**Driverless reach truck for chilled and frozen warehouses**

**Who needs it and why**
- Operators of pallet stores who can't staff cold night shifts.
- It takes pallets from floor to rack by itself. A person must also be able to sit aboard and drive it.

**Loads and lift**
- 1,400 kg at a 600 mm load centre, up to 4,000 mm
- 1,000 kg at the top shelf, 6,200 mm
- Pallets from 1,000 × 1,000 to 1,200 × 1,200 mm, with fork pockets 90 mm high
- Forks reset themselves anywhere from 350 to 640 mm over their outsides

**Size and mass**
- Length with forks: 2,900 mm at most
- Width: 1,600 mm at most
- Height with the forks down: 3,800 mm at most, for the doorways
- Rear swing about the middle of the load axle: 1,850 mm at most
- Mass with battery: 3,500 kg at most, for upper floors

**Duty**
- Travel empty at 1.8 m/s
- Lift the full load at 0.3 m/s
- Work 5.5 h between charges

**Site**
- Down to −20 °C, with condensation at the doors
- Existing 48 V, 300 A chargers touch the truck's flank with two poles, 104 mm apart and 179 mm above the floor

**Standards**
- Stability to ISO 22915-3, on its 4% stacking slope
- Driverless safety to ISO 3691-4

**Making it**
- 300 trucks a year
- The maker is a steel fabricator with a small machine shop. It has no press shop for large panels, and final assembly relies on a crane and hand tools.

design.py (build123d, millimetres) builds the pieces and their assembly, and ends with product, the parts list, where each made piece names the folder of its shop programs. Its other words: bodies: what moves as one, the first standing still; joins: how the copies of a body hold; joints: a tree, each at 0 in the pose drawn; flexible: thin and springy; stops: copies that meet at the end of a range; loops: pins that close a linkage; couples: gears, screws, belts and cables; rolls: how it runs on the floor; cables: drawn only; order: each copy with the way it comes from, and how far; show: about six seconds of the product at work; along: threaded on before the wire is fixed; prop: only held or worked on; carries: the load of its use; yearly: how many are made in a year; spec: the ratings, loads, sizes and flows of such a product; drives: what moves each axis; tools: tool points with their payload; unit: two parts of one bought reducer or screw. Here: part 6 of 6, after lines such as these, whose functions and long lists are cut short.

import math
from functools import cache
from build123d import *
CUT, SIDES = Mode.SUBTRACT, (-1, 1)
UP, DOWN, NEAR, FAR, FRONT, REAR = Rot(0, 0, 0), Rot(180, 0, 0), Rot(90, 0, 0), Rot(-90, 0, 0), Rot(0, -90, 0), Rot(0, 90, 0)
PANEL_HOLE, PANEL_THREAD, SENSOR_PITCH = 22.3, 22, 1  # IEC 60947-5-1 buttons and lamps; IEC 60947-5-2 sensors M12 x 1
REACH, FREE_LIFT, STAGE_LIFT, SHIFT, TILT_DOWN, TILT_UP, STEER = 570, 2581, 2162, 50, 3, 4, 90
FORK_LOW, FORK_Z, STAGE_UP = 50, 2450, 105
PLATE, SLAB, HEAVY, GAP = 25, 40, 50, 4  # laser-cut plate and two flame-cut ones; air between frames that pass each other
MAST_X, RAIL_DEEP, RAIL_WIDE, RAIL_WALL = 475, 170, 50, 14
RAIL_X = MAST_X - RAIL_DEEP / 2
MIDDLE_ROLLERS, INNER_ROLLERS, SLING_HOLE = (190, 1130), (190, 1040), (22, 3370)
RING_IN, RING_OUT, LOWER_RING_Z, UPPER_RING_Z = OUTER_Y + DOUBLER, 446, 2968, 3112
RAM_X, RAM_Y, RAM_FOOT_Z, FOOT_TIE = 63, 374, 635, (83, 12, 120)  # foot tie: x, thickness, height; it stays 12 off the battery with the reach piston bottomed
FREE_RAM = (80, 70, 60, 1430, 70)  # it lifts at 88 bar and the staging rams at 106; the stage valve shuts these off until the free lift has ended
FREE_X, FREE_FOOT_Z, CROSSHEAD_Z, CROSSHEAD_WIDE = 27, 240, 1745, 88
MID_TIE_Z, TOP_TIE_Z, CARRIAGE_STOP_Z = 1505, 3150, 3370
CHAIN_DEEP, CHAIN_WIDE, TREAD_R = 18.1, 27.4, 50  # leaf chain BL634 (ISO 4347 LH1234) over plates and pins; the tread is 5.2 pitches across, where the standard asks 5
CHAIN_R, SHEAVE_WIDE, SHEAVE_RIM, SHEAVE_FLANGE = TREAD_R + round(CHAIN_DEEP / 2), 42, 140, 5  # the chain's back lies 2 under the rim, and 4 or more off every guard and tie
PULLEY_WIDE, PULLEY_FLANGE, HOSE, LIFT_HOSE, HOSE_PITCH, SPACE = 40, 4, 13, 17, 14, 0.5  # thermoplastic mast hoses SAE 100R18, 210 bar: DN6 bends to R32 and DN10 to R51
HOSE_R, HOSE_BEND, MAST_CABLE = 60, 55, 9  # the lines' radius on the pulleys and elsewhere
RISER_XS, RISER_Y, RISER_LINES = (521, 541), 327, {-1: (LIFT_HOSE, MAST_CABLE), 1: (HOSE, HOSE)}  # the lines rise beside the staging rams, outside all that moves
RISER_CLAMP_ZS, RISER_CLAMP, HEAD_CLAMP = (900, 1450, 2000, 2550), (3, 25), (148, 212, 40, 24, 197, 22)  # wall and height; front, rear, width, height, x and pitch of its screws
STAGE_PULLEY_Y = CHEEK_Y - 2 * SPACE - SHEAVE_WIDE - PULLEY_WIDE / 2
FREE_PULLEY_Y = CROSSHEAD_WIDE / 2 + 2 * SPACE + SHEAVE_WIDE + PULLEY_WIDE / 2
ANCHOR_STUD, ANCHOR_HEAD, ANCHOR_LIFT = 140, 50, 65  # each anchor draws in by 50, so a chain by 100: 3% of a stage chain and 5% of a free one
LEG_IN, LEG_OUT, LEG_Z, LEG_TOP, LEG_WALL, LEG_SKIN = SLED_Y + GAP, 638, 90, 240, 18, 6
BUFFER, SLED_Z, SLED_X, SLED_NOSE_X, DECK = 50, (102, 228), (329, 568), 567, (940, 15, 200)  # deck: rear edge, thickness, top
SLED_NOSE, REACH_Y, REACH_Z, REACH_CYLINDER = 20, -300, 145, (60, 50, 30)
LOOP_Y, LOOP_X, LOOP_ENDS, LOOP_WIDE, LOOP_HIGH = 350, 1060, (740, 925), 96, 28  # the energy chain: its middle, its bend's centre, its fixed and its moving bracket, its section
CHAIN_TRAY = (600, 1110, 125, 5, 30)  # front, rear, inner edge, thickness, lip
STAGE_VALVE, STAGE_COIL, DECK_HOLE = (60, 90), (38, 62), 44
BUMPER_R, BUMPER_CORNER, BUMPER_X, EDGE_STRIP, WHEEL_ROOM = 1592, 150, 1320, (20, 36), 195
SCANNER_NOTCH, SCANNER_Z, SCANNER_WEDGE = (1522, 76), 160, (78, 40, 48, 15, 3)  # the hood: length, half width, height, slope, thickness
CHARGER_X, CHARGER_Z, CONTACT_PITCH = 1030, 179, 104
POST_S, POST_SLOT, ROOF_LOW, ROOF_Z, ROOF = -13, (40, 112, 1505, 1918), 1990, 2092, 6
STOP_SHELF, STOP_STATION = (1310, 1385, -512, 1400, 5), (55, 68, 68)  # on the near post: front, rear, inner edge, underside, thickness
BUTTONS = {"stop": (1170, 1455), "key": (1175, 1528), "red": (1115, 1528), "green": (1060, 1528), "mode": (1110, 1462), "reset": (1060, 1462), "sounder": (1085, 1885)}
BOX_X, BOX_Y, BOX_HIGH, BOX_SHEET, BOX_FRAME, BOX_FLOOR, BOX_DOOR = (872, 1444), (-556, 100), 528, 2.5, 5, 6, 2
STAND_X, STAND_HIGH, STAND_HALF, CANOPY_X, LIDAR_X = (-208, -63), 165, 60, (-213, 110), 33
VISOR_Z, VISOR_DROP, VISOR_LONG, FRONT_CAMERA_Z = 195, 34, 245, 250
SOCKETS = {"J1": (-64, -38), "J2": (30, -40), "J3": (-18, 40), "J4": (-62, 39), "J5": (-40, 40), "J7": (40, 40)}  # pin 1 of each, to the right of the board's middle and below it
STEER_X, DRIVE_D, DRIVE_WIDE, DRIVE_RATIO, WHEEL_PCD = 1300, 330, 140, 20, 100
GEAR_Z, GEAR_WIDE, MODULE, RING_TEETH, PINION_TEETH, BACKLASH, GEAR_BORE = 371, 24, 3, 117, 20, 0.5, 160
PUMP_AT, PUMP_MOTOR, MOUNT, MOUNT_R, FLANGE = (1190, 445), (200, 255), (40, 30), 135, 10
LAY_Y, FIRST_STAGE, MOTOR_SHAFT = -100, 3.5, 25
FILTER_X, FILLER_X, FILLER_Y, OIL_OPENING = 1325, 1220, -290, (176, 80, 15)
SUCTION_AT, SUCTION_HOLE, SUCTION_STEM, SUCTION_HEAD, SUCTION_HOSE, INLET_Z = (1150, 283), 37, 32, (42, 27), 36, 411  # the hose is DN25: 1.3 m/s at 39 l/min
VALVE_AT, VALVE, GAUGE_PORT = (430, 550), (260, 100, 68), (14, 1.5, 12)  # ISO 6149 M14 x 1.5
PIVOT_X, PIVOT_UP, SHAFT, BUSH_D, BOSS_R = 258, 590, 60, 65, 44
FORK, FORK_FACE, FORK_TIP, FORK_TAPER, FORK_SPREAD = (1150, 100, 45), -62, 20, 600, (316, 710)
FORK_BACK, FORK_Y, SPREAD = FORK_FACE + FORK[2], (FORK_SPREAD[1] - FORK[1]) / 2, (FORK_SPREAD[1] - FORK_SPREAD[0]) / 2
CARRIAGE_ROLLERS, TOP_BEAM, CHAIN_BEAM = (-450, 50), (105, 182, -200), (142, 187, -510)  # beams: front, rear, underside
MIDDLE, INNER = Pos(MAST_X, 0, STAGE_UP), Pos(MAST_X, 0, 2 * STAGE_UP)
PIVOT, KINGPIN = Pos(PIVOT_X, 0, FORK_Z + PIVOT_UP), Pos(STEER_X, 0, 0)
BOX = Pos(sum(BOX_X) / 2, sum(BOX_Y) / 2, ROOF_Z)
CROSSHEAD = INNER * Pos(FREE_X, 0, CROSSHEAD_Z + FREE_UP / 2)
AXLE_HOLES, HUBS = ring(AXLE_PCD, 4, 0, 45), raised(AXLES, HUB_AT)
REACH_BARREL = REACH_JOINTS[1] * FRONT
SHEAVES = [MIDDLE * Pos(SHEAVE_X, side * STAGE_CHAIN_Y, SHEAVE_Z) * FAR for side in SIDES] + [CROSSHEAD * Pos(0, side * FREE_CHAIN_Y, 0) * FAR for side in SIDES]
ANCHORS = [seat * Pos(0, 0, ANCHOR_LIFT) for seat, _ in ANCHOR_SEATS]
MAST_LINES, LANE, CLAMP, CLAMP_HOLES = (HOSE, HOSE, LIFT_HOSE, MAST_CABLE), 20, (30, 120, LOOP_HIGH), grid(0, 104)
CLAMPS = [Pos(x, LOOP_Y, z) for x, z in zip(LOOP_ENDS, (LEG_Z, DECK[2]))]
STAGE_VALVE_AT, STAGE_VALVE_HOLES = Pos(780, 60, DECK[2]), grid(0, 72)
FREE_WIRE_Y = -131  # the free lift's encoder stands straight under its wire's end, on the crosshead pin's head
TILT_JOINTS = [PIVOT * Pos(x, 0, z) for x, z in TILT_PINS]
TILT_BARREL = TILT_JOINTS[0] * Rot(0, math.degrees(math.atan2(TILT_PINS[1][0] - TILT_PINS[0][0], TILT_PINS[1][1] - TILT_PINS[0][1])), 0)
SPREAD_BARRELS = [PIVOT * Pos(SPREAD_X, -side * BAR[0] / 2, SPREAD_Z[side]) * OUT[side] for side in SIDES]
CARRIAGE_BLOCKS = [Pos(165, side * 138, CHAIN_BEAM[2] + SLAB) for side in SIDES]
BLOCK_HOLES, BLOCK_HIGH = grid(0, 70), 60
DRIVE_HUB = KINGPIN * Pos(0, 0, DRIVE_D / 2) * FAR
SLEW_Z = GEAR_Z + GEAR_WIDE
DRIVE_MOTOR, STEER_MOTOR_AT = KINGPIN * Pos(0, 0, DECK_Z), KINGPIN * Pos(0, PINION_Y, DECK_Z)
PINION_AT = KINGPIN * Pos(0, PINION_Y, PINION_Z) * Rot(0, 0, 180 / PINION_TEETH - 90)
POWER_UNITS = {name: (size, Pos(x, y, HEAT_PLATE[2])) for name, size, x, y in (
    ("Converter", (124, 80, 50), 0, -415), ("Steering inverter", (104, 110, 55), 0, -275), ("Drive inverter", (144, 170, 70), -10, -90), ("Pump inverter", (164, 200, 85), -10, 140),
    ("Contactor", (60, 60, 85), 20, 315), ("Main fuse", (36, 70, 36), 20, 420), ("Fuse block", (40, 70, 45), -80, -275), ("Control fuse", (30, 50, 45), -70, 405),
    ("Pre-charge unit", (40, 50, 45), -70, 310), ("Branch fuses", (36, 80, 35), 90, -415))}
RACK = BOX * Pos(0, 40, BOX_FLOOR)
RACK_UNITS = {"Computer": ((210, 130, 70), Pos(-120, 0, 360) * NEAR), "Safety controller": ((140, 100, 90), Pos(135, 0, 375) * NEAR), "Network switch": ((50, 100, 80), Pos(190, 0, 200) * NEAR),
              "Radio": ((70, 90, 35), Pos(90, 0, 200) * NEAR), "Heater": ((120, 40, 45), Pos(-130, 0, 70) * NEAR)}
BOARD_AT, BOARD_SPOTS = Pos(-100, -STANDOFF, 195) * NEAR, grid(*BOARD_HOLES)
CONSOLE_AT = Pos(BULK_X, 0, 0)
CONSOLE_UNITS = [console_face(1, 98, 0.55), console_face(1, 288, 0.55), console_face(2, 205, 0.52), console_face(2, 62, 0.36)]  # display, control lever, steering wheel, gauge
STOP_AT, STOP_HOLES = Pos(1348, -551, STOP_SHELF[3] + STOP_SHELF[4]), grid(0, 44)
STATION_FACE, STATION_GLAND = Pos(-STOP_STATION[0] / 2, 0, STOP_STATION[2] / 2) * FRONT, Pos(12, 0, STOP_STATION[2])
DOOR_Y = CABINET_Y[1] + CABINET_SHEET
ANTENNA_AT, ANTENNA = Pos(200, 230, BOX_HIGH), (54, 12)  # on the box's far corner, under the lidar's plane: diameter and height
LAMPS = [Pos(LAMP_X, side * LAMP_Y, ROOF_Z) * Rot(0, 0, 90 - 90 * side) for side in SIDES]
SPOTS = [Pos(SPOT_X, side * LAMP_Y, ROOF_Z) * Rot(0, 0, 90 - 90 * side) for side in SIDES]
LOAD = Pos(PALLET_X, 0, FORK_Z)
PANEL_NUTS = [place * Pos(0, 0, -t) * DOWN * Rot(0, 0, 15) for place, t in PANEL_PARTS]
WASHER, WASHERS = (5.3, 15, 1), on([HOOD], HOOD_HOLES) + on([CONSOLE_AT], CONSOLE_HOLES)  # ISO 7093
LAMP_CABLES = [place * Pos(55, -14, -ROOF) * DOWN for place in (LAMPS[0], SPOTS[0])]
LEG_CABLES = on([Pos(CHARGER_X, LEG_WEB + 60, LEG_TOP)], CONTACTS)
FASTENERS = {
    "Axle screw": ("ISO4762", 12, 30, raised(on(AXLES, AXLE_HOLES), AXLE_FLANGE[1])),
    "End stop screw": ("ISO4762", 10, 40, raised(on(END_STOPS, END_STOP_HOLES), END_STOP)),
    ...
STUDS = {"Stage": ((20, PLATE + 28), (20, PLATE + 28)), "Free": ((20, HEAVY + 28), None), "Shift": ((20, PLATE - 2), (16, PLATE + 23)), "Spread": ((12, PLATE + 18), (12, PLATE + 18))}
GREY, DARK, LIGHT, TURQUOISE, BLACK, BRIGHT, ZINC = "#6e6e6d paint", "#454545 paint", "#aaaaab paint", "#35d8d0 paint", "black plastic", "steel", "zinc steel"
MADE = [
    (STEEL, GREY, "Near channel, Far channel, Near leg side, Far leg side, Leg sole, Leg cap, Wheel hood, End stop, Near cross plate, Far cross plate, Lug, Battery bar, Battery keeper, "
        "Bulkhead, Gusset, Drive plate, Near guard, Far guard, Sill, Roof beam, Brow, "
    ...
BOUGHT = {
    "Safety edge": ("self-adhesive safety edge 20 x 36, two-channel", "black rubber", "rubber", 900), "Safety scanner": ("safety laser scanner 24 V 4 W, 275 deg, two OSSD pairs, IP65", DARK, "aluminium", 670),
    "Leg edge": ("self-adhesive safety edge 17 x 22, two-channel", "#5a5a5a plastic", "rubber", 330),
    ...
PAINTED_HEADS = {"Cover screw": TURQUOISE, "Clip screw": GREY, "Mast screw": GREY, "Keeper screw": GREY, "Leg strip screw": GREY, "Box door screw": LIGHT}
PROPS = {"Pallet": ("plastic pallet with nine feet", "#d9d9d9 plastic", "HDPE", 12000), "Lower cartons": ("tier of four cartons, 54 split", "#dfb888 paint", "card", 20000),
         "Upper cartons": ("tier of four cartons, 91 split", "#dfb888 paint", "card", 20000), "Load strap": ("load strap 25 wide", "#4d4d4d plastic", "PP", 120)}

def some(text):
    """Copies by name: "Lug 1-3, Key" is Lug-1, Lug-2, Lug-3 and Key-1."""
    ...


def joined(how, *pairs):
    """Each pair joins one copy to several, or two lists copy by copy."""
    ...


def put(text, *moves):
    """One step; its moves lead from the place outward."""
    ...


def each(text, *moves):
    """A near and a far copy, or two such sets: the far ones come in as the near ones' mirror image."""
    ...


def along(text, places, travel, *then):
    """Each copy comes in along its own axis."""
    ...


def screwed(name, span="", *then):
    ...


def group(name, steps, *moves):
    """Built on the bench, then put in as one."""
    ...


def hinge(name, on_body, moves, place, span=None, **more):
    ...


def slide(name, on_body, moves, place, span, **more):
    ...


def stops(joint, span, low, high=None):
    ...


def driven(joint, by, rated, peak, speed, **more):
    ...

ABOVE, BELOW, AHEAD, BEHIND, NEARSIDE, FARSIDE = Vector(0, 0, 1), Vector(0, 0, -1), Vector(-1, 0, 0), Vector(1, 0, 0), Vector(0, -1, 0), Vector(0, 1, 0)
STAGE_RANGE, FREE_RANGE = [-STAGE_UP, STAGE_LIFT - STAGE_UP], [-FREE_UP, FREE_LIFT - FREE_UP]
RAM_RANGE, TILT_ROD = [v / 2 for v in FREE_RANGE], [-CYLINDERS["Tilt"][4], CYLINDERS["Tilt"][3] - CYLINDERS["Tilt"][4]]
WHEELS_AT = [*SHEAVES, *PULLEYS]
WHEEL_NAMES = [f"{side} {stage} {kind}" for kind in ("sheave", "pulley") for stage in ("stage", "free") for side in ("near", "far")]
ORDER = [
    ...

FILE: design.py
    *group("power panel", [put("Heat plate"), put(", ".join(POWER_UNITS), ABOVE * 100), *screwed("Inverter screw")], ABOVE * 60, NEARSIDE * 1200),
    *screwed("Heat plate screw", "", ABOVE * 200, NEARSIDE * 1300),
    put("Fan", BEHIND * 10, ABOVE * 150, FARSIDE * 350), *screwed("Fan screw"), put("Cowl", BEHIND * 10, ABOVE * 200, FARSIDE * 350), *screwed("Cowl screw", "", ABOVE * 200, FARSIDE * 350),
    put("Hood", ABOVE * 200, NEARSIDE * 1300),
    *along("Washer 1-3", WASHERS, 10), *screwed("Hood screw"),
    *group("cabinet", [put("Cabinet"), *screwed("Cabinet nut", "1-4"), *screwed("Cabinet nut", "5-7", BEHIND * 400),
                       *group("cabinet end", [put("Cabinet end"), *screwed("Cabinet nut", "8-10", AHEAD * 60), *screwed("Clip screw")], BEHIND * 120), put("Cabinet lid 1", BELOW * 30),
                       put("Cabinet lid 2", ABOVE * 30), put("Large grommet 4", NEARSIDE * 30), put("Large grommet 1", BELOW * 30),
                       put("Vehicle controller", FARSIDE * 320), *screwed("Controller screw"), put("Emergency stop 2", BEHIND * 60),
                       put("Panel nut 8", AHEAD * 150, FARSIDE * 260),
                       *group("cabinet door", [put("Cabinet door"), *screwed("Display nut"),
                           put("Display, Emergency stop 1, Key switch, Stop button, Start button, Push button 1-2, Sounder, Door pull, Port cover, Blanking plug", FARSIDE * 60), *screwed("Display screw"),
                               put("Panel nut 1-7", NEARSIDE * 60)], FARSIDE * 60),
                       *screwed("Door screw")], NEARSIDE * 300, BELOW * 110, BEHIND * 550), *screwed("Cabinet screw"),
    *group("seat", [put("Seat base"), put("Seat", ABOVE * 30), *screwed("Seat screw")], ABOVE * 20, NEARSIDE * 150, BEHIND * 600),
    *screwed("Floor screw", "3-4", NEARSIDE * 50, BEHIND * 600), *screwed("Floor screw", "5-6", ABOVE * 540, NEARSIDE * 300, BEHIND * 600),
    *group("console", [put("Console"), *along("Driver display", CONSOLE_UNITS, 30), *along("Control lever", CONSOLE_UNITS[1:], 30), *along("Steering wheel", CONSOLE_UNITS[2:], 30),
        *along("Console gauge", CONSOLE_UNITS[3:], 30), *along("Panel nut 9-12", PANEL_NUTS, 25, AHEAD * 330)],
           BEHIND * 48, ABOVE * 10, FARSIDE * 140, BEHIND * 550), *along("Washer 4-6", WASHERS, 10, FARSIDE * 60, BEHIND * 600), *screwed("Console screw", "", FARSIDE * 60, BEHIND * 600),
    *group("stop station", [put("Stop station"), put("Emergency stop 3", AHEAD * 60)], FARSIDE * 200, BEHIND * 400), *screwed("Station screw", "", FARSIDE * 200, BEHIND * 400),
    *group("hatch", [put("Floor hatch"), put("Floor mat", ABOVE * 20)], ABOVE * 15, BEHIND * 600), *screwed("Hatch screw", "", ABOVE * 20, BEHIND * 600),
    *each("Near cover / Far cover", (0, 700, 0)), *screwed("Cover screw"),
    *group("control box", [
        put("Box shell"), *screwed("Box nut", "1-4", FARSIDE * 450), *group("box end", [put("Box end"), *screwed("Box nut", "5-6")], BEHIND * 50), put("Box floor", BELOW * 30),
        *each("Box frame 1 / Box frame 2", (0, 30, 0)), put("Small grommet 1", BELOW * 50, FARSIDE * 400), put("Small grommet 2", ABOVE * 30), put("Small grommet 3", BEHIND * 30),
        put("Navigation lidar", ABOVE * 30), *screwed("Lidar screw", "", BELOW * 50, FARSIDE * 400), put("Front camera", AHEAD * 40), put("Panel nut 14", BEHIND * 60, FARSIDE * 400),
        put("Antenna", ABOVE * 40), put("Panel nut 15", BELOW * 50, FARSIDE * 400),
        *group("lidar stand", [put("Lidar stand 1"), put("Beacon", NEARSIDE * 40), put("Panel nut 13", FARSIDE * 60)], ABOVE * 30), put("Lidar stand 2", ABOVE * 200),
        *screwed("Stand screw"), put("Canopy", ABOVE * 40), *screwed("Canopy screw"),
        *group("visor", [put("Visor"), put("Obstacle lidar", BELOW * 120), *screwed("Rear lidar screw")], BEHIND * 30), *screwed("Visor screw"),
        *each("Box gasket 1 / Box gasket 2", (0, 30, 0)), *each("Gasket stop 1-4 / Gasket stop 5-8", (0, 30, 0)),
        put("Box door", NEARSIDE * 30), *screwed("Box door screw", "1-4"), put("Latch 1-2", NEARSIDE * 30), put("Latch tongue 1", FARSIDE * 20, BEHIND * 60, FARSIDE * 700),
        put("Latch tongue 2", FARSIDE * 20, AHEAD * 60, FARSIDE * 700),
        *group("rack", [put("Rack"), put(", ".join([*RACK_UNITS, "Large grommet 3"]), NEARSIDE * 30), *screwed("Unit screw"), put("Standoff 1-4", NEARSIDE * 120),
            put("Interface board", NEARSIDE * 120), *screwed("Board screw")], ABOVE * 34, FARSIDE * 420),
        *screwed("Rack screw", "", ABOVE * 50, FARSIDE * 400), put("Box back", FARSIDE * 30), *screwed("Box door screw", "5-8"), put("Small grommet 4", FARSIDE * 30)], ABOVE * 30, NEARSIDE * 900),
    *screwed("Box screw", "", BELOW * 120, BEHIND * 600), put("Large grommet 2", BELOW * 140, BEHIND * 600), put("Small grommet 5-6", BELOW * 140, FARSIDE * 300, BEHIND * 700),
    *each("Indicator lamp 1, Indicator lens 1 / Indicator lamp 2, Indicator lens 2", (0, 0, 30), (0, 150, 0)), *each("Floor spot 1 / Floor spot 2", (0, 150, 0)), *screwed("Lamp screw"),
    *group("load", [put("Pallet"), put("Lower cartons", ABOVE * 50), put("Upper cartons", ABOVE * 50), {"put": some("Load strap 1-2"), "in_place": "wound"}], AHEAD * 1100)]


def cable(d, finish, *route, radius=0):
    """A route of corners, each on the body named last before it; every corner is bent round, a fourth number giving its own radius."""
    body, corners, radii = "frame", [], []
    for item in route:
        if isinstance(item, str):
            body = item
        else:
            corners.append((body, Vector(*tuple(item)[:3])))
            radii.append((*item, radius or 3.4 * d)[3])
    ways = [(b - a).normalized() for (_, a), (_, b) in zip(corners, corners[1:])]
    through = [(*corners[0], ways[0])]
    for (body, corner), r, u, v in zip(corners[1:], radii[1:], ways, ways[1:]):
        back = r * math.tan(math.radians(u.get_angle(v)) / 2)
        through += [(body, corner - u * back, u), (body, corner + v * back, v)]
    through.append((*corners[-1], ways[-1]))
    kept = [now for now, before in zip(through, [None, *through]) if not before or (now[1] - before[1]).length > 0.5]
    return {"d": d, "finish": finish, "through": [[body, [round(v, 2) for v in spot], [round(v, 4) for v in way]] for body, spot, way in kept]}


def phases(d, *route):
    """A motor's three single cores, side by side; their ends stay on the faces of the terminals."""
    spots = [Vector(corner) for corner in route]
    ends = {0: (spots[1] - spots[0]).normalized(), len(spots) - 1: (spots[-1] - spots[-2]).normalized()}
    steps = [Vector(1, 1, 1) * (0.75 * d * k) for k in (-1, 0, 1)]
    return [cable(d, ORANGE, *(spot + step - (ends[n] * step.dot(ends[n]) if n in ends else Vector()) for n, spot in enumerate(spots)), radius=3.1 * d) for step in steps]


def over(centre, y, r=HOSE_R):
    """Up the rear of a sheave and down its front."""
    return [(centre.X + side * r, y, centre.Z + r, r) for side in (1, -1)]


def chain(k, bodies):
    start, end = (ANCHORS[n].position + ABOVE * ANCHOR_HEAD for n in (k + 2 * (k > 1), k + 2 + 2 * (k > 1)))
    return [cable(CHAIN_DEEP, "blackened steel", bodies[0], start + FARSIDE * y, bodies[1], *over(SHEAVES[k].position, start.Y + y, CHAIN_R), bodies[2], end + FARSIDE * y)
        for y in (side * (CHAIN_WIDE - CHAIN_DEEP) / 2 for side in SIDES)]


def from_valves(k):
    return [(1004, 395 + LANE * k, VALVE_AT[1] - VALVE[1] / 2), (1000 + 19 * k, 395 + LANE * k, 375)]


def loop(y, out=0):
    """From bracket to bracket through the energy chain: 598 long, of which 20 still lie on the tray at full reach."""
    r, start, end = (DECK_RUN - TRAY_RUN) / 2 + out, *(x + CLAMP[0] / 2 for x in LOOP_ENDS)
    return [(start, y, TRAY_RUN - out), (LOOP_X + r, y, TRAY_RUN - out, r), (LOOP_X + r, y, DECK_RUN + out, r), "mast", (end, y, DECK_RUN + out)]


def to_mast(k):
    """Through the far gusset, down onto the tray, and round into the energy chain."""
    x, feed, lane = 1000 + 19 * k, CHAIN_TRAY[2] + 25 + LANE * k, LOOP_Y + (1.5 - k) * LANE
    turn = (lane - feed) / 2
    return [(x, feed, 375), (x, feed, TRAY_RUN), *((LOOP_ENDS[0] - CLAMP[0] / 2 - turn, y, TRAY_RUN, turn) for y in (feed, lane)), *loop(lane)]


def stage_port(x, y):
    return STAGE_VALVE_AT.position + Vector(x, y, LOOP_HIGH / 2)


def riser(side, n, y):
    """From the deck at y, up a staging ram in its clamps, through the head clamp and over the stage pulley."""
    x, groove, top = RISER_XS[n], side * GROOVES[1 - n], RISER_CLAMP_ZS[-1] + 115 - 65 * n
    return [(x, y, DECK_RUN), (x, y, 300), (x, side * RISER_Y, 420), (x, side * RISER_Y, top), (595, side * RISER_Y, top + 90), (SHEAVES[0].position.X + HOSE_R, groove, top + 200),
            (SHEAVES[0].position.X + HOSE_R, groove, LOWER_RING_Z), "middle frame", *over(SHEAVES[0].position, groove), "inner frame"]


def to_carriage(y, free_y, block_y, low):
    top, x, down = PIVOT.position.Z + CHAIN_BEAM[2] + SLAB + BLOCK_HIGH + 40, PIVOT_X + CARRIAGE_BLOCKS[0].position.X, SHEAVES[0].position.X - HOSE_R
    return [(down, y, low), (down, free_y, low), (down, free_y, MID_TIE_Z - 100), (CROSSHEAD.position.X + HOSE_R, free_y, MID_TIE_Z + 2 * STAGE_UP - 80),
            "crosshead", *over(CROSSHEAD.position, free_y), "carriage", (CROSSHEAD.position.X - HOSE_R, free_y, top + 130), (x, block_y, top + 40), (x, block_y, top)]


def in_box(*corners):
    return [BOX.position + Vector(corner) for corner in corners]


def to_box(low, lane, top, roof, rack):
    """Up through the cabinet, under the roof, and through the rack of the control box; each argument is the cable's place in a grommet or, for lane, in the cabinet."""
    return [(*low, 1500), (low[0] + 40, lane, 1570), (top[0], lane, 1620), (top[0], lane, top[1]), (top[0], 250, top[1]), (*roof, top[1]), (*roof, ROOF_Z + rack[1]), *in_box((rack[0], 130, rack[1]))]


def plugged(socket, along, down=0):
    """A lead's first corners, straight out of a socket of the interface board."""
    x, y = SOCKETS[socket]
    return [(RACK * BOARD_AT * Pos(x + along, -y - down, out)).position for out in (4, 40)]


RUBBER, RED, ORANGE, SIGNAL = "black rubber", "red plastic", "orange plastic", "dark grey plastic"
GROOVES, FREE_GROOVES = ([y + side * HOSE_PITCH / 2 for side in SIDES] for y in (STAGE_PULLEY_Y, FREE_PULLEY_Y))
TRAY_RUN, DECK_RUN = (clamp.position.Z + LOOP_HIGH / 2 for clamp in CLAMPS)
ENERGY_CHAIN = [cable(10, BLACK, *loop(LOOP_Y + side * (LOOP_WIDE / 2 - 5), way * (LOOP_HIGH / 2 - 5))) for side in SIDES for way in SIDES]
CHAINS = [strand for k in range(4) for strand in chain(k, ("mast", "middle frame", "inner frame") if k < 2 else ("inner frame", "crosshead", "carriage"))]
HOSES = [
    cable(SUCTION_HOSE, RUBBER, (SUCTION_AT[0], -195, SUCTION_AT[1]), (SUCTION_AT[0], -165, SUCTION_AT[1]), (1088, -50, 300), (1088, 70, 370), (PUMP_AT[0], 228, INLET_Z),
        (PUMP_AT[0], PUMP_AT[1] - 42, INLET_Z), radius=3 * SUCTION_HOSE),  # suction
    cable(18, RUBBER, (1145, 465, 415), (995, 465, 415), (995, 465, 500)),  # pressure
    cable(18, RUBBER, (985, 300, 520), (985, 230, 520), (1035, 100, 484), (1035, -195, 484), (FILTER_X, -195, 484), (FILTER_X, FILLER_Y + 30, 484)),  # return
    *(cable(10, RUBBER, (985, y, 500), (985, y, z), (985, 100, z), (x, -100, z), (x, -180, z), (x, -180, REACH_Z), (end + way * 60, -225, REACH_Z), (end, REACH_Y + REACH_CYLINDER[0] / 2, REACH_Z))
      for y, z, x, end, way in ((345, 355, 1050, 715, 1), (365, 340, 1065, 1200, -1))),  # reach
    cable(LIFT_HOSE, RUBBER, *from_valves(2), *to_mast(2), (STAGE_VALVE_AT.position.X, LOOP_Y - LANE / 2, DECK_RUN), stage_port(0, STAGE_VALVE[1] / 2), radius=HOSE_BEND),  # lift
    *(cable(LIFT_HOSE, RUBBER, "mast", port, (675, port.Y, DECK_RUN), (675, side * 318, DECK_RUN), (561, side * 318, DECK_RUN), (561, side * 318, 300), (561, side * RAM_Y, 400),
        (MAST_X + RAM_X, side * RAM_Y, 490), (MAST_X + RAM_X, side * RAM_Y, RAM_FOOT_Z + PLATE - STUDS["Stage"][0][1]), radius=HOSE_BEND)
      for side, port in ((side, stage_port(-STAGE_VALVE[0] / 2, side * LANE)) for side in SIDES)),  # staging rams
    cable(LIFT_HOSE, RUBBER, "mast", stage_port(0, -STAGE_VALVE[1] / 2), (STAGE_VALVE_AT.position.X, -345, DECK_RUN), *riser(-1, 0, -345), (SHEAVES[0].position.X - HOSE_R, -GROOVES[1], 490),
        (MAST_X + FREE_X + 4, -FREE_RAM[0] / 2, 490), radius=HOSE_BEND),  # free lift
    *(cable(HOSE, RUBBER, *from_valves(k), *to_mast(k), *riser(1, k, LOOP_Y + (1.5 - k) * LANE), *to_carriage(GROOVES[1 - k], FREE_GROOVES[k], 125 + 26 * k, 520 + 20 * k)) for k in (0, 1)),  # to the carriage valve and back
    cable(9, RUBBER, "carriage", (403, 110, 2610), (375, 100, 2640), "tilt barrel", (380, 70, 2720), (388, 36, 2725)),  # tilt, twin
    cable(9, RUBBER, "carriage", (403, 130, 2610), (365, 125, 2650), "tilt frame", (352, 60, 2770), (335, -20, 2822)),  # shift, twin
    cable(9, RUBBER, "carriage", (403, 150, 2610), (355, 150, 2660), "carrier", (310, 0, 2710), (277.5, -50, 2740)),  # far fork, twin
    cable(9, RUBBER, "carriage", (403, 168, 2600), (350, 165, 2635), "carrier", (315, 115, 2665), (277.5, 80, 2670))]  # near fork, twin
LEADS = [
    *(cable(21, RED, (830, y0, z), (830, y1, z)) for y0, y1, z in ((500, 340, 1152), (270, 230, 1152), (170, 125, 1170), (-75, -120, 1160))),  # battery, fuse, contactor, inverters
    *(cable(d, RUBBER, (780, y0, z), (780, y1, z)) for d, y0, y1, z in ((21, 500, 125, 1152), (21, -75, -120, 1160), (8, -290, -335, 1160), (5, -445, -490, 1160))),  # minus
    cable(8, RED, (736, -290, 1160), (736, -355, 1160)), cable(8, RED, (750.5, -390, 1160), (758.5, -390, 1160)),  # by the fuse block to the steering inverter
    *(cable(5, finish, (760.5, y, 1171), (800.5, y, 1171)) for finish, y in ((RED, 212), (SIGNAL, 196), (RED, 180))),  # the pre-charge unit: both main terminals of the contactor, and its coil
    cable(5, RED, (805, 500, 1162), (805, 440, 1170), (805, 345, 1170), (740.5, 345, 1170), (740.5, 315, 1170)),  # from the battery's socket, ahead of the contactor, to the control fuse
    cable(5, RED, (740.5, 265, 1155), (740.5, 243, 1155), (700, 243, 1155), (700, -505, 1155), (748.5, -505, 1155)),  # and on to the converter
    cable(8, RED, (872.5, -530, 1155), (882.5, -530, 1155)),  # 24 V to the branch fuses
    *phases(13, (875, -220, 1168), (903, -150, 1168), (903, 380, 1168), (975, 450, 1168), (975, 450, 700), (975, 200, 700), (1040, 0, 607), (1175, 0, 607)),  # drive motor
    *phases(15, (780, 125, 1197), (780, 485, 1197), (850, 485, 1197), (905, 485, 1170), (975, 485, 1170), (975, 485, 712), (1098, 485, 712)),  # pump motor
    cable(5, SIGNAL, (735, 125, 1200), (735, 300, 1200), (752, 340, 1225), (790, 400, 1225), (790, 512, 1225), (860, 512, 1210), (915, 512, 1185), (965, 512, 1185), (965, 510, 690), (1030, 460, 690), (1091, 460, 690)),  # its encoder
    cable(10, ORANGE, (862.5, -400, 1144), (912, -330, 1144), (912, 515, 1144), (975, 515, 1144), (975, 515, 742), (1040, 500, 738), (1040, 205, 738), (1255, 205, 700), radius=31),  # steering motor
    cable(7, SIGNAL, (872.5, -250, 1142), (896, -180, 1142), (896, 535, 1142), (975, 535, 1142), (975, 535, 730), (1020, 520, 730), (1020, 40, 730), (1218, 10, 710)),  # brake and encoder
    cable(5, SIGNAL, (1219, -15, 700), (1190, -15, 700), (1190, -15, 743), (1275, -15, 743)), cable(5, SIGNAL, (1262, 180, 560), (1140, 100, 530), (1140, 0, 520), (1140, 0, 475)),
    *(cable(19, finish, (hole.X, LEG_OUT, CHARGER_Z), (hole.X, hole.Y, CHARGER_Z), (hole.X, hole.Y, 300), (x, 562, 410), (x, 562, 1050), (975, y, 1125), (845, y, 1125), radius=57)
      for finish, hole, x, y in zip((RED, RUBBER), (place.position for place in LEG_CABLES), (1030, 1052), (555, 578))),  # charging plate
    cable(10, SIGNAL, (905, -490, 1158), (905, -440, 1158), (924, -350, 1198), (924, 500, 1200), (924, 583, 1183), (1110, 583, 1183), (1110, 583, 1260), (1110, 565, 1340),
        (1110, 565, 1520), (1110, 475, 1580), (1110, 475, 1660)),  # fused supplies, key and bus to the cabinet
    cable(4, SIGNAL, (900, -570, 1150), (900, -600, 1150), (689.5, -600, 1150), (689.5, 250, 1160), (689.5, 365, 1160)),  # fan
    cable(7, SIGNAL, (740.5, 195, 1178), (740.5, 195, 1238), (810, 300, 1238), (810, 530, 1238), (925, 530, 1172), (1098, 545, 1172), (1098, 545, 1490), (1085, 475, 1560), (1085, 475, 1660)),
    cable(7, SIGNAL, (1100, 497.5, 1690), (1100, 535, 1690), (1165, 545, 1620), *to_box((1098, 545), 545, (1273, 2030), (1235, 28), (126, 74))[2:],
        *in_box((126, -38, 74), (20, -38, 161), (-100, -38, 161)), plugged("J3", 18)[0]),  # first stop channel, in a cable of its own, looped through the plug of the valves' supply
    cable(7, SIGNAL, (872, 125, 1208), (872, 250, 1208), (872, 400, 1226), (872, 548, 1226), (930, 552, 1160), (1101, 571, 1160), *to_box((1101, 571), 567, (1275, 2045), (1240, 38), (139, 92)),
        *in_box((139, -14, 92), (20, -22, 161), (-50, -22, 161)), plugged("J7", 10)[0]),  # second stop channel, in another
    *(cable(4, SIGNAL, (x, y0, z), (x, y1, z)) for x, y0, y1, z in ((850, 170, 125, 1195), (845, -75, -120, 1188), (845, -290, -335, 1172), (857, -75, -120, 1188), (857, -290, -335, 1172))),  # both, from inverter to inverter
    cable(7, SIGNAL, (1300, 29, 744), (1300, 85, 744), (1078, 230, 747), (1078, 440, 747), (1053, 518, 747), (1053, 520, 800), (1110, 553, 900), *to_box((1110, 553), 556, (1287, 2049), (1250, 38), (149, 93)),
        *in_box((149, 10, 93), (154, -28, 130), (154, -28, 331))),  # speed and steering angle, unbroken to the safety controller
    cable(5, SIGNAL, (1266, 178, 722), (1245, 160, 728), (1285.5, 75, 737), (1285.5, 25, 741)),  # the steering encoder's cores join that cable in the drive encoder's plug
    cable(4, SIGNAL, *((STOP_AT * STATION_GLAND * Pos(0, 0, z)).position for z in ((PANEL_THREAD - STOP_STATION[2]) / 2, 27)), (1401, -556, 1545), (1401, -556, 2074), (1252, 4, 2074), *in_box((94, 232, 58), (142, 130, 58), (142, -45, 58), (142, -45, 331))),  # the stop on the near post
    cable(10, SIGNAL, (1135, 475, 1660), (1135, 475, 1550), (1122, 548, 1490), (1122, 548, 900), (1055, 540, 800), (1055, 540, 570), (1014, 520, 570)),  # valves, and the node for the bay's sensors
    cable(5, SIGNAL, (1056, 430, 530), (1074, 430, 530), (1070, 470, 570), (1045, 530, 620), (1045, 528, 800), (1110, 540, 900), (1110, 540, 1490), (1185, 475, 1570), (1185, 475, 1660)),  # lift pressure
    cable(6, SIGNAL, (984, 320, 500), (984, 320, 410), (962, 300, 370), (962, 286, 300), (962, 286, 232), (1260, 286, 232), (1300, 310, 190), (1334, 310, 190)),  # reach encoder
    cable(7, SIGNAL, (1555, 0, SCANNER_Z + 40), (1555, 0, 248), (1484, 0, 248), (1480, 90, 248), (1440, 215, 248), (1385, 245, 248), (1110, 245, 248), (1072, 235, 345), (1070, 400, 345),
        (1068, 530, 345), (1068, 530, 800), (1098, 561, 900), (1098, 561, 1500), (1130, 545, 1580), (1297, 530, 1640), (1297, 530, 2040), (1297, 250, 2040), (1260, 30, 2040),
        *in_box((102, 258, 88), (128, 130, 88), (128, -25, 88), (128, -25, 331))),  # scanner and edge, unbroken to the safety controller
    cable(4, SIGNAL, (1588, 20, 115), (1592, 20, 115)), *(cable(4, SIGNAL, (1316, side * 650, 101), (BUMPER_X, side * 650, 101)) for side in SIDES),  # safety edges
    cable(8, SIGNAL, (960, 300, 560), (960, 200, 560), (995, 0, 485), (1001, -560, 480), (1001, -590, 480), (1001, -590, 600), (986, -575, 620), (986, -575, 950), (1044, -535, 1060), (1044, -535, 1127)),  # console
    cable(5, SIGNAL, (1054, -535, 1127), (1090, -535, 1085), (1200, -535, 1085), (1234, -535, 1118)), cable(5, SIGNAL, (1040, -528, 1127), (1070, -480, 1040), (1130, -360, 1020), (1151, -341, 1048)),
    cable(4, SIGNAL, (1036, -531, 1127), (1010, -470, 1075), *((CONSOLE_AT * CONSOLE_UNITS[3] * Pos(0, 0, -deep)).position for deep in (50, 18))),
    cable(5, SIGNAL, (965, 300, 575), (965, 190, 575), (1003, 0, 488), (1011, -550, 478), (1011, -590, 478), (1011, -590, 545), (1020, -520, 545), (1045, -520, 525)), *(cable(5, SIGNAL, (x + 35, -520, 520), (x + 75, -520, 520)) for x in (1080, 1190)),  # pedals
    cable(4, SIGNAL, (1014, 400, 590), (1060, 400, 640), (1060, 445, 720), (1060, 445, 760)),  # seat switch
    cable(MAST_CABLE, SIGNAL, (1160, 475, 1660), (1160, 475, 1570), (1122, 563, 1490), (1122, 563, 900), (1066, 517, 800), (1066, 517, 385), (1057, 455, 375), *to_mast(3), (860, LOOP_Y - 1.5 * LANE, DECK_RUN),
        (860, -365, DECK_RUN), *riser(-1, 1, -365), *to_carriage(-GROOVES[0], -FREE_GROOVES[0], -125, 540)),  # mast: supply, valve coils, CAN and Ethernet
    cable(4, SIGNAL, "mast", (856, 60, DECK_RUN), stage_port(STAGE_VALVE[0] / 2, 0)),  # stage valve
    cable(4, SIGNAL, "mast", (642, -232, 2890), (660, -180, 2962), (660, 60, 2962), (626, 130, 2962), (622, 130, 3045), (633, 130, 3055)),  # stage encoder
    cable(4, SIGNAL, "inner frame", (564, -105, 1740), (555, FREE_WIRE_Y + 10, 1765), (532, FREE_WIRE_Y + 5, 1765)),  # free-lift encoder
    cable(6, SIGNAL, "carriage", (423, -93, 2620), (420, -45, 2620), (445, -30, 2620), (445, 30, 2620), (420, 45, 2620), (423, 93, 2620)),  # carriage valve
    cable(4, SIGNAL, "carriage", (410, -93, 2600), (405, -72, 2640), "tilt barrel", (385, -72, 2700), (382, -48.5, 2708)),  # tilt transducer
    cable(4, SIGNAL, "carriage", (403, -170, 2615), (372, -165, 2680), "tilt frame", (347, -120, 2800), (347, -120, 2866), (321, -120, 2866)),  # shift transducer
    cable(4, SIGNAL, "carriage", (403, -130, 2615), (360, -120, 2650), "carrier", (300, -60, 2646), (288, -20, 2646), (267, -20, 2646)),  # near fork's transducer
    cable(4, SIGNAL, "carrier", (267, 20, 2646), (286, 20, 2646), (286, 20, 2763), (267, 20, 2763)),  # and on to the far fork's
    cable(6, SIGNAL, "carriage", (403, -110, 2610), (368, -100, 2680), "carrier", (283, 100, 2775), (283, 300, 2775), (285, 345, 2775), (285, 510, 2775), (360, 510, 2775), (360, 575, 2890), (265, 575, 2890), (265, 587, 2859)),  # pallet camera
    *(cable(3, SIGNAL, f"{name} fork", (-919.5, y, 2440), (-886, y, 2440), (-879, y - 7, 2440), (-879, y - 48, 2440), (-354, y - 48, 2427.5), (218.5, y - 48, 2427.5, 33),
        (218.5, y - 48, 2585), (224, y - 54, 2612), (265, y - 54, 2612), (265, math.copysign(150, y), 2612), "carriage", (272, -120, 2612), (370, -150, 2640), (403, -150, 2615), radius=9)
      for name, y in (("near", -FORK_Y), ("far", FORK_Y))),
    cable(4, SIGNAL, "carrier", (226, 0, 2541), (226, 0, 2622), (282, 70, 2622), "carriage", (290, -70, 2622), (370, -120, 2600), (403, -120, 2595)),  # load switch
    cable(6, SIGNAL, (1146, 497.5, 1700), (1146, 540, 1700), (1146, 587, 1665)),  # display
    *(cable(4, SIGNAL, (x + 12, 497.5, 1680 + 10 * k), (x + 12, 518, 1680 + 10 * k), (x, 530, z), (x, DOOR_Y - deep, z))
      for k, ((x, z), deep) in enumerate(zip(BUTTONS.values(), (45, 35, 35, 35, 35, 35, 30)))),
    cable(4, SIGNAL, (1226, 475, 1700), (1270, 485, 1600), (1270, 485, 1470), (1305, 485, 1470)),  # the stop in the cab
    cable(12, SIGNAL, (1226, 475, 1830), (1285, 500, 1900), (1285, 500, 2035), (1285, 250, 2035), (1248, 22, 2035), *in_box((90, 250, 75), (140, 130, 75), (140, -10, 75), (140, -10, 330))),  # to the control box
    cable(6, SIGNAL, (1226, 475, 1790), (1297, 485, 1880), (1297, 485, 2030), (1297, 250, 2030), (1260, 14, 2030), *in_box((102, 242, 66), (152, 130, 66), (152, -10, 66), (185, -10, 110), (185, -10, 156))),  # Ethernet from the mast cable
    *(cable(5, SIGNAL, *in_box(*corners)) for corners in (
        [(65, 0, 380), (-15, 0, 380)], [(190, 0, 330), (190, 0, 255)], [(165, 15, 205), (125, 15, 205)],
        [(-40, 0, 430), (-40, 0, 470), (LIDAR_X, 0, 490), (LIDAR_X, 0, BOX_HIGH + 8)], [(-135, 0, 430), (-135, 0, 590), (-153, -15, 623), (-153, -42, 623)],
        [(-225, 0, 330), (-245, 0, FRONT_CAMERA_Z), (-268, 0, FRONT_CAMERA_Z)],
        [(215, 0, 180), (255, 0, 145), (320, 0, 145), (380, 0, 122)])),
    cable(5, SIGNAL, *in_box((55, 22, 206), (25, 22, 206), (25, 22, 475)), *((BOX * ANTENNA_AT * Pos(0, 0, -deep)).position for deep in (53, 18))),  # coaxial, from the radio to its antenna

    cable(6, SIGNAL, *plugged("J1", 8), *in_box((-110, -20, 280), (75, -20, 280), (75, -20, 331))),  # the board's supply and bus
    cable(8, SIGNAL, *plugged("J2", 17), *in_box((90, -8, 270), (90, -8, 331))),  # the safety controller's three outputs and their read-back
    cable(5, SIGNAL, *plugged("J5", 2), *in_box((-138, 10, 95))),  # heater
    *(cable(4, SIGNAL, *plugged("J4", 1 + 4 * k, 4), *in_box((-150, -20, 110), (-50, -20, 110), (-10, 5, 60), (130, 5, 60), (130, 120, 60), (80, 240, 60), (80, 240, -20)),
    (hole.X, hole.Y + 40, 2072), (hole.X, hole.Y, 2072), (hole.X, hole.Y, 2108), (hole.X + 42, hole.Y - 12, 2100))
      for k, hole in enumerate(place.position for place in LAMP_CABLES)),  # near lamps
    *(cable(4, SIGNAL, *plugged("J4", 1 + 4 * k), *in_box((-150, -30, 120), (-50, -30, 120), (-10, 5, 85), (150, 5, 85), (150, 120, 85), (0, 250, 60), (0, 370, 60)), (place.X, 500, 2098),
    (place.X, place.Y - 13, 2104))
      for k, place in enumerate((LAMPS[1].position, SPOTS[1].position)))]  # far lamps
WIRES = [cable(1.5, BRIGHT, (1334, 288, 192), "mast", (DECK[0], 288, 192)), cable(1.5, BRIGHT, "mast", (658, 130, 3074), "middle frame", (658, 130, 3330)),
         cable(1.5, BRIGHT, "inner frame", (507, FREE_WIRE_Y, 1781), "crosshead", (502, FREE_WIRE_Y, CROSSHEAD.position.Z - 19.5))]

product = {
    "name": "Driverless reach truck",
    "yearly": 300,
    "pieces": {name: {"folder": name.lower().replace(" ", "_"), "material": material, "finish": finish} | ({"flexible": True} if material == "foam" else {}) for material, finish,
    names in MADE for name in names.split(", ")}
    | {name: dict(zip(("bought", "finish", "material", "grams", "threads"),
        facts)) | ({"prop": True} if name in PROPS else {}) | ({"flexible": True} if name.endswith(("circlip", "strap")) else {}) for name, facts in (BOUGHT | PROPS).items()}
    | {name: {"bought": f"{standard} M{m}" + (f"x{long}" if long else "")} | ({"finish": PAINTED_HEADS[name]} if name in PAINTED_HEADS else {}) for name, (standard, m, long, _) in FASTENERS.items()},
    "bodies": {name: some(text) for name, text in {
        "frame": "Bulkhead",
        "near wheel": "Wheel hub 1, Load tyre 1, Bearing cup 1-2, Hub seal 1, Hub cap 1", "far wheel": "Wheel hub 2, Load tyre 2, Bearing cup 3-4, Hub seal 2, Hub cap 2",
        "drive unit": "Drive gearbox, Ring gear, Slewing inner ring, Gear screw 1-8", "drive wheel": "Gearbox output, Drive wheel, Wheel bolt 1-5",
        "lay shaft": "Gearbox lay shaft", "rotor": "Drive rotor, Gearbox input, Brake disc",
        "pinion": "Steering shaft, Key, Pinion, Pinion washer, Pinion screw",
        "mast": "Near sled side, Far sled side, Sled nose, Sled deck, Lug 3-4, Roller stub 1-4, Reach roller 1-4, Roller circlip 1-4, Wear plug 1-4, Plug lock 1-4, Reach rod, Cylinder pin 2, Pin circlip 2, "
        "Outer rail 1-2, Head doubler 1-2, Tie doubler 1-2, Mast pad 1-2, Mast shim 1-6, Mast dowel 1-4, Mast screw 1-12, "
                "Ram foot 1-2, Foot tie, Slanted tie, Lower tie, Upper tie, Tie post 1-2, Stage barrel 1-2, Ram foot nut 1-2, Chain anchor 1-2, Anchor lock nut 1-2, "
                "Anchor nut 1-2, Draw-wire encoder 2, Encoder screw 3-4, "
                "Hose clamp 2, Stage valve, Clamp screw 3-6, Near riser clamp 1-4, Far riser clamp 1-4, Near head clamp, Far head clamp, Head clamp screw 1-4",
        "middle frame": "Middle rail 1-2, Cheek 1-2, Head plate, Head beam, Middle foot, Roller stub 5-8, Mast roller 1-4, Roller circlip 5-8, Wear plug 5-8, Plug lock 5-8, Stage rod 1-2, Ram head nut 1-2, "
            "Stage pin 1-2, Sheave circlip 1-2, Sheave race 1-2, Sheave spacer 1-4, Chain guard 1-2, Chain guard screw 1-4",
        "inner frame": "Inner rail 1-2, Inner foot, Mid tie, Top tie, Roller stub 9-12, Mast roller 5-8, Roller circlip 9-12, Wear plug 9-12, Plug lock 9-12, Free barrel, Ram foot nut 3, Chain anchor 3-6, "
            "Anchor lock nut 3-6, Anchor nut 3-6, Draw-wire encoder 3, Encoder screw 5-6, Carriage stop screw 1-2",
        "crosshead": "Free rod, Crosshead pin, Sheave circlip 3, Sheave race 3-4, Sheave spacer 5-8, Crosshead guard, Chain guard screw 5-6",
        **{name: f"Sheave {k}, Sheave bearing {k}" if k < 5 else f"Hose pulley {k - 4}" for k, name in enumerate(WHEEL_NAMES, 1)},
        "carriage": "Carriage side 1-2, Top beam, Chain beam, Lug 5-6, Shaft bush 1-2, Roller stub 13-16, Mast roller 9-12, Roller circlip 13-16, Wear plug 13-16, Plug lock 13-16, Junction box, Carriage valve, "
        "Block screw 1-4, Chain anchor 7-8, Anchor lock nut 7-8, Anchor nut 7-8, "
                    "Cylinder pin 3, Pin circlip 3",
        "tilt barrel": "Tilt barrel", "tilt rod": "Tilt rod", "tilt frame": "Tilt arm 1-2, Push bar, Lug 7-8, Slide pad 1-2, Tilt shaft, Shaft screw 1-2, Shaft washer 1-2, Shaft end screw 1-2, Shift barrel, Cylinder pin 4, Pin circlip 4",
        "carrier": "Carrier side 1-2, Upper fork bar, Lower fork bar, Shift lug, Carrier hook 1-2, Shaft bush 3-4, Shift rod, Shift nut, Spread barrel 1-2, "
        "Spread barrel nut 1-2, Backrest, Backrest rail, Backrest bar 1-4, Backrest screw 1-4, "
                   "Mast shield, Camera housing, Housing cap, Housing cover, Housing screw 1-4, Small grommet 7, Pallet camera, Camera screw 1-2, Load switch, Load switch screw 1-2",
        "near fork": "Fork 1, Fork-tip photocell 1, Fork lug 1, Fork lug screw 1-2, Spread rod 1, Spread rod nut 1",
        "far fork": "Fork 2, Fork-tip photocell 2, Fork lug 2, Fork lug screw 3-4, Spread rod 2, Spread rod nut 2",
        "load": "Pallet, Lower cartons, Upper cartons, Load strap 1-2"}.items()},
    "joins": joined(
        "weld", "Leg sole 1: Near channel, Near leg side", "Leg sole 2: Far channel, Far leg side",
        "Leg cap 1: Near channel, Near leg side, Leg sole 1", "Leg cap 2: Far channel, Far leg side, Leg sole 2", "Near channel: Leg ballast 1-4", "Far channel: Leg ballast 5",
        "Near channel: Near leg side, Near cross plate, Wheel hood 1, Battery bar 1-2, Bulkhead",
        "Far channel: Far leg side, Far cross plate, Wheel hood 2, Battery bar 1-2, Bulkhead", "Near cross plate: Lug 1-2, Gusset 1", "Far cross plate: Gusset 2",
        "Bulkhead: Gusset 1-2, Drive plate, Floor bearer 1, Seat ledge, Console tab 1-3, Shelf, Near guard, Far guard",
        "Drive plate: Gusset 1-2, Floor bearer 1-2, Far guard, Sill", "Tank tray: Near channel, Near leg side, Gusset 1",
        "Near guard: Near leg side, Sill, Roof beam, Roof plate, Brow", "Far guard: Far leg side, Sill, Roof beam, Roof plate, Brow, Seat ledge", "Roof plate: Roof beam, Brow",
        "Cabinet: Cabinet end, Cabinet lid 1-2", "Cabinet end: Cabinet lid 1-2", "Box shell: Box end, Box floor, Box frame 1-2", "Box end: Box floor, Box frame 1-2",
        "Sled nose: Near sled side, Far sled side, Sled deck, Lug 3-4", "Sled deck: Near sled side, Far sled side", "Near sled side, Far sled side: Roller stub 1-4",
        "Outer rail 1-2: Head doubler 1-2", "Outer rail 1-2: Tie doubler 1-2", "Outer rail 1-2: Mast pad 1-2", "Outer rail 1-2: Ram foot 1-2",
        "Foot tie: Ram foot 1-2", "Slanted tie: Tie doubler 1-2", "Lower tie: Head doubler 1-2, Tie post 1-2", "Upper tie: Head doubler 1-2, Tie post 1-2",
        "Middle rail 1-2: Cheek 1-2", "Middle rail 1-2: Roller stub 5-8", "Head plate: Cheek 1-2, Head beam, Middle rail 1-2", "Head beam: Cheek 1-2", "Middle foot: Middle rail 1-2",
        "Inner rail 1-2: Roller stub 9-12", "Inner foot: Inner rail 1-2", "Mid tie: Inner rail 1-2", "Top tie: Inner rail 1-2",
        "Carriage side 1-2: Roller stub 13-16", "Top beam: Carriage side 1-2, Lug 5-6", "Chain beam: Carriage side 1-2", "Push bar: Tilt arm 1-2, Lug 7-8",
        "Upper fork bar: Carrier side 1-2, Shift lug", "Lower fork bar: Carrier side 1-2, Carrier hook 1-2",
        "Backrest: Backrest rail, Backrest bar 1-4, Mast shield, Camera housing", "Backrest rail: Backrest bar 1-4", "Camera housing: Housing cap",
        "Near ballast: Gusset 1, Near cross plate", "Far ballast: Gusset 2, Far channel, Far cross plate", "Far channel: Chain tray", "Near guard: Stop shelf",
        "Bumper: Pad blade 1-2", "Pad blade 1-2: Tip pad 1-2")
    + joined("clamp", "Stage barrel 1: Near riser clamp 1-4", "Stage barrel 2: Far riser clamp 1-4")
    + joined("press", "Wheel hub 1-2: Bearing cup 1-4", "Wheel hub 1-2: Hub seal 1-2", "Wheel hub 1-2: Hub cap 1-2", "Sheave 1-4: Sheave bearing 1-4", "Cheek 1-2: Stage pin 1-2",
        "Carriage side 1-2: Shaft bush 1-2",
             "Carrier side 1-2: Shaft bush 3-4", "Push bar: Slide pad 1-2", "Tank: Tank seal 1-2, Suction seal", "Tank seal 1-2, Suction seal: Return filter, Breather, Suction strainer",
             "Near sled side, Far sled side: Mast dowel 1-4", "Mast pad 1-2: Mast dowel 1-4", "Cabinet door: Door pull, Port cover, Blanking plug",
             "Box shell: Small grommet 1-2", "Box end: Small grommet 3", "Box back: Small grommet 4",
             "Roof plate: Small grommet 5-6, Large grommet 2", "Camera housing: Small grommet 7", "Far leg side: Medium grommet 1, Medium grommet 3", "Floor plate: Medium grommet 2",
             "Cabinet: Large grommet 4", "Cabinet lid 1: Large grommet 1", "Rack: Large grommet 3",
             "Cabinet: Cabinet nut 1-7", "Cabinet end: Cabinet nut 8-10", "Cabinet door: Display nut 1-4", "Box shell: Box nut 1-4", "Box end: Box nut 5-6",
             "Floor bearer 1-2: Tube plug 1-4", "Seat ledge: Tube plug 5")
    + joined("glue", "Wheel hub 1-2: Load tyre 1-2", "Bumper: Safety edge", "Leg strip 1-2: Leg edge 1-2", "Floor hatch: Floor mat", "Indicator lamp 1-2: Indicator lens 1-2") + joined("rests", "Battery: Battery bar 1-2",
        "Lower cartons: Pallet", "Upper cartons: Lower cartons") + joined("tie", "Pallet: Load strap 1-2", "Upper cartons: Load strap 1-2"),
    "joints": [
        *(hinge(f"{side} load wheel", "frame", f"{side} wheel", Pos(hub.position) * FAR) for side, hub in zip(("near", "far"), HUBS)),
        hinge("steer", "frame", "drive unit", KINGPIN * Pos(0, 0, SLEW_Z + 20), [-STEER, STEER]), hinge("steering pinion", "frame", "pinion", PINION_AT),
        hinge("drive", "drive unit", "drive wheel", DRIVE_HUB), hinge("lay shaft", "drive unit", "lay shaft", KINGPIN * Pos(0, LAY_Y, 300)), hinge("drive rotor", "frame", "rotor", DRIVE_MOTOR),
        slide("reach", "frame", "mast", REACH_BARREL, [0, REACH]), slide("stage", "mast", "middle frame", MIDDLE * Pos(0, 0, MIDDLE_ROLLERS[1]), STAGE_RANGE),
            slide("inner stage", "middle frame", "inner frame", INNER * Pos(0, 0, INNER_ROLLERS[1]), STAGE_RANGE),
        slide("lift", "inner frame", "carriage", PIVOT * Pos(RAIL_X - PIVOT_X, 0, 0), FREE_RANGE), slide("free ram", "inner frame", "crosshead", CROSSHEAD, RAM_RANGE),
        *(hinge(name, "middle frame" if "stage" in name else "crosshead", name, place) for name, place in zip(WHEEL_NAMES, WHEELS_AT)),
        # The tilt ends on its cylinder's stroke, a tenth of a degree beyond this range
        hinge("tilt", "carriage", "tilt frame", PIVOT * FAR, [-TILT_DOWN, TILT_UP]), hinge("tilt barrel", "carriage", "tilt barrel", TILT_JOINTS[0] * FAR),
            slide("tilt rod", "tilt barrel", "tilt rod", TILT_BARREL, TILT_ROD),
        slide("shift", "tilt frame", "carrier", PIVOT * FAR, [-SHIFT, SHIFT]),
        *(slide(f"{side} spread", "carrier", f"{side} fork", place * DOWN, [0, SPREAD]) for side, place in zip(("near", "far"), SPREAD_BARRELS)),
        slide("pallet", "carrier", "load", LOAD, [0, 150], loose=True)],
    "stops": [*stops("reach", [0, REACH], "Near sled side, Reach buffer 1", "Reach roller 1, End stop 1"), *stops("stage", STAGE_RANGE, "Stage rod 1, Stage barrel 1"),
    *stops("free ram", RAM_RANGE, "Free rod, Free barrel"),
              *stops("shift", [-SHIFT, SHIFT], "Shift rod, Shift barrel"), *stops("near spread", [0, SPREAD], "Spread rod 1, Spread barrel 1"),
                  *stops("far spread", [0, SPREAD], "Spread rod 2, Spread barrel 2")],
    "loops": [{"between": ["tilt rod", "tilt frame"], "at": list(TILT_JOINTS[1].position), "axis": [0, 1, 0]}],
    "couples": [
        {"follows": "steering pinion", "drive": "steer", "ratio": -RING_TEETH / PINION_TEETH, "between": some("Pinion, Ring gear")},
        {"follows": "lay shaft", "drive": "drive", "ratio": DRIVE_RATIO / FIRST_STAGE, "between": some("Gearbox lay shaft, Gearbox output"), "unit": True},
        {"follows": "drive rotor", "drive": "lay shaft", "ratio": -FIRST_STAGE, "between": some("Gearbox input, Gearbox lay shaft"), "unit": True},
        {"follows": "inner stage", "drive": "stage", "ratio": 1, "cable": True},
        {"follows": "free ram", "drive": "lift", "ratio": 0.5, "cable": True}],
    "rolls": {"along": [1, 0, 0], "wheels": [["near load wheel", "Load tyre-1"], ["far load wheel", "Load tyre-2"], ["drive", "Drive wheel-1"]], "driven_by": "drive"},
    "drives": [driven("drive", "Drive motor, Drive rotor", 550, 1400, 695, **{"with": "steer"}), driven("steer", "Steering motor, Steering shaft", 900, 1800, 30, brake=False),
    driven("reach", "Reach barrel, Reach rod", 15000, 22000, 130),
               driven("stage", "Stage barrel 1, Stage rod 1", 47000, 49000, 165), driven("lift", "Free barrel, Free rod", 23000, 24000, 330), driven("tilt", "Tilt barrel, Tilt rod", 11300, 12600, 3),
               driven("shift", "Shift barrel, Shift rod", 12000, 15000, 50), driven("near spread", "Spread barrel 1, Spread rod 1", 5200, 5800, 50),
                   driven("far spread", "Spread barrel 2, Spread rod 2", 5200, 5800, 50)],
    # The controller weighs the load by the lift's pressure. It allows 1400 kg up to 4150, falling evenly to 1000 kg at 6350, and lifts no higher. The reserve that this leaves on the 4% slope of ISO 22915-3 has to be worked out.
    # It also stops lowering when that pressure falls away, so that the chains stay taut
    "tools": [{"on": "Upper fork bar-1", "at": [PIVOT_X + FORK_FACE - 600, 0, FORK_Z], "payload_kg": 1400}],
    "carries": [{"on": some("Fork 1-2"), "newtons": 13730}, {"on": some("Seat"), "newtons": 1000}],
    # Rails. 48 V power: battery, 400 A slow fuse, 600 A contactor, and 120 mm2 to the pump inverter (600 A peak) and the drive inverter (450 A peak). Lifting and driving at once take 470 A, for 20 s.
    #   From there the fuse block: 80 A and 16 mm2 to the steering inverter (70 A). The charging plate (300 A) has two cores of 95 mm2 to the battery's own charge switch and 355 A fuse.
    #   The pre-charge unit lies across the contactor: 10 ohm and 5 A at most fill the inverters' 40 mF in 1.2 s, and only then does it pass the first stop channel on to the coil.
    # 48 V control: from the battery's socket, ahead of the contactor, through the 20 A control fuse and 2.5 mm2 to the converter, which the key switch starts by its remote input.
    # 24 V, 20 A: the converter and 4 mm2 to the branch fuses. It stays up when the contactor drops. Each branch has its own cores in the trunk:
    #   15 A and 2.5 mm2 to the interface board, which fuses lamps and heater (5 A) and the stop circuit (6.3 A); 7.5 A and 1 mm2 to computer, switch and radio, whose sensor ports hold 2 A;
    #   3 A and 0.5 mm2 to the vehicle controller, displays and bay sensors; 3 A and 0.75 mm2 to the mast cable, behind which the junction box holds 1 A a sensor; 2 A and 0.5 mm2 each to the safety controller with its sensors, and to the fan.
    # Drive motor: drive inverter, three orange cores of 35 mm2; its brake (24 V, 2.1 A) and the encoder's second output: the same inverter, grey cable. Pump motor: pump inverter, three orange cores of 50 mm2; its encoder: grey cable.
    # Steering motor, its encoder's second output and the zero switch: steering inverter, orange cable.
    # Valve coils, the stage valve and the pressure transducer: vehicle controller. The valve block's CAN node passes on the reach encoder, pedals, seat switch and console.
    # The mast cable runs from the cabinet to the stage valve, both lift encoders and the junction box, which serves the carriage valve, the transducers of tilt, shift and both forks, load switch and pallet camera.
    #   Its Ethernet pairs go on from the cabinet to the switch. Display, buttons and sounder: vehicle controller. Lidars and front camera: computer and switch. Antenna: radio. Lamps, beacon and heater: interface board.
    # Safety controller: scanner and edges have their own two-channel cable to it, the safety encoders of drive and steering another, and the three emergency stops two channels each.
    #   From the encoders it knows speed, direction and angle, and picks the scanner's field. Forks first, or steered past 20 degrees, it trips above 0.3 m/s (ISO 3691-4): 0.2 kJ and 50 mm to stop.
    #   It drops the board's three force-guided relays. The first channel feeds the contactor's coil, the valves and one safe-torque-off input of each inverter; the second feeds the brake and the other inputs.
    #   Each runs in a cable of its own, apart from every live core, and the third relay opens the return of both, so that no single short holds anything on. Clamps of 37 V let the brake set in 0.06 s.
    #   It restarts only if the relays and the contactor's mirror contact have fallen back, and both channels read dead.
    "cables": CHAINS + HOSES + LEADS + WIRES + ENERGY_CHAIN,
    "order": ORDER,
    "show": [{"move": {"drive": -120, "lift": -1500}, "seconds": 1.3}, {"move": {"steer": 60, "tilt": TILT_UP, "near spread": 120, "far spread": 120}, "seconds": 0.8},
    {"move": {"steer": 0, "lift": FREE_RANGE[1], "near spread": 0, "far spread": 0}, "seconds": 1.2},
             {"move": {"stage": 800, "tilt": 0}, "seconds": 1.2}, {"move": {"reach": REACH, "shift": SHIFT}, "seconds": 1},
                 {"move": {"reach": 0, "shift": 0, "stage": 0, "lift": 0, "drive": 0}, "seconds": 1.5}],
    "spec": {"grams": 3590000, "size": [2550, 1450, None], "volts": 48, "watts": 22600, "run_hours": 5.5, "hot": {"Heater-1": 45}},
}
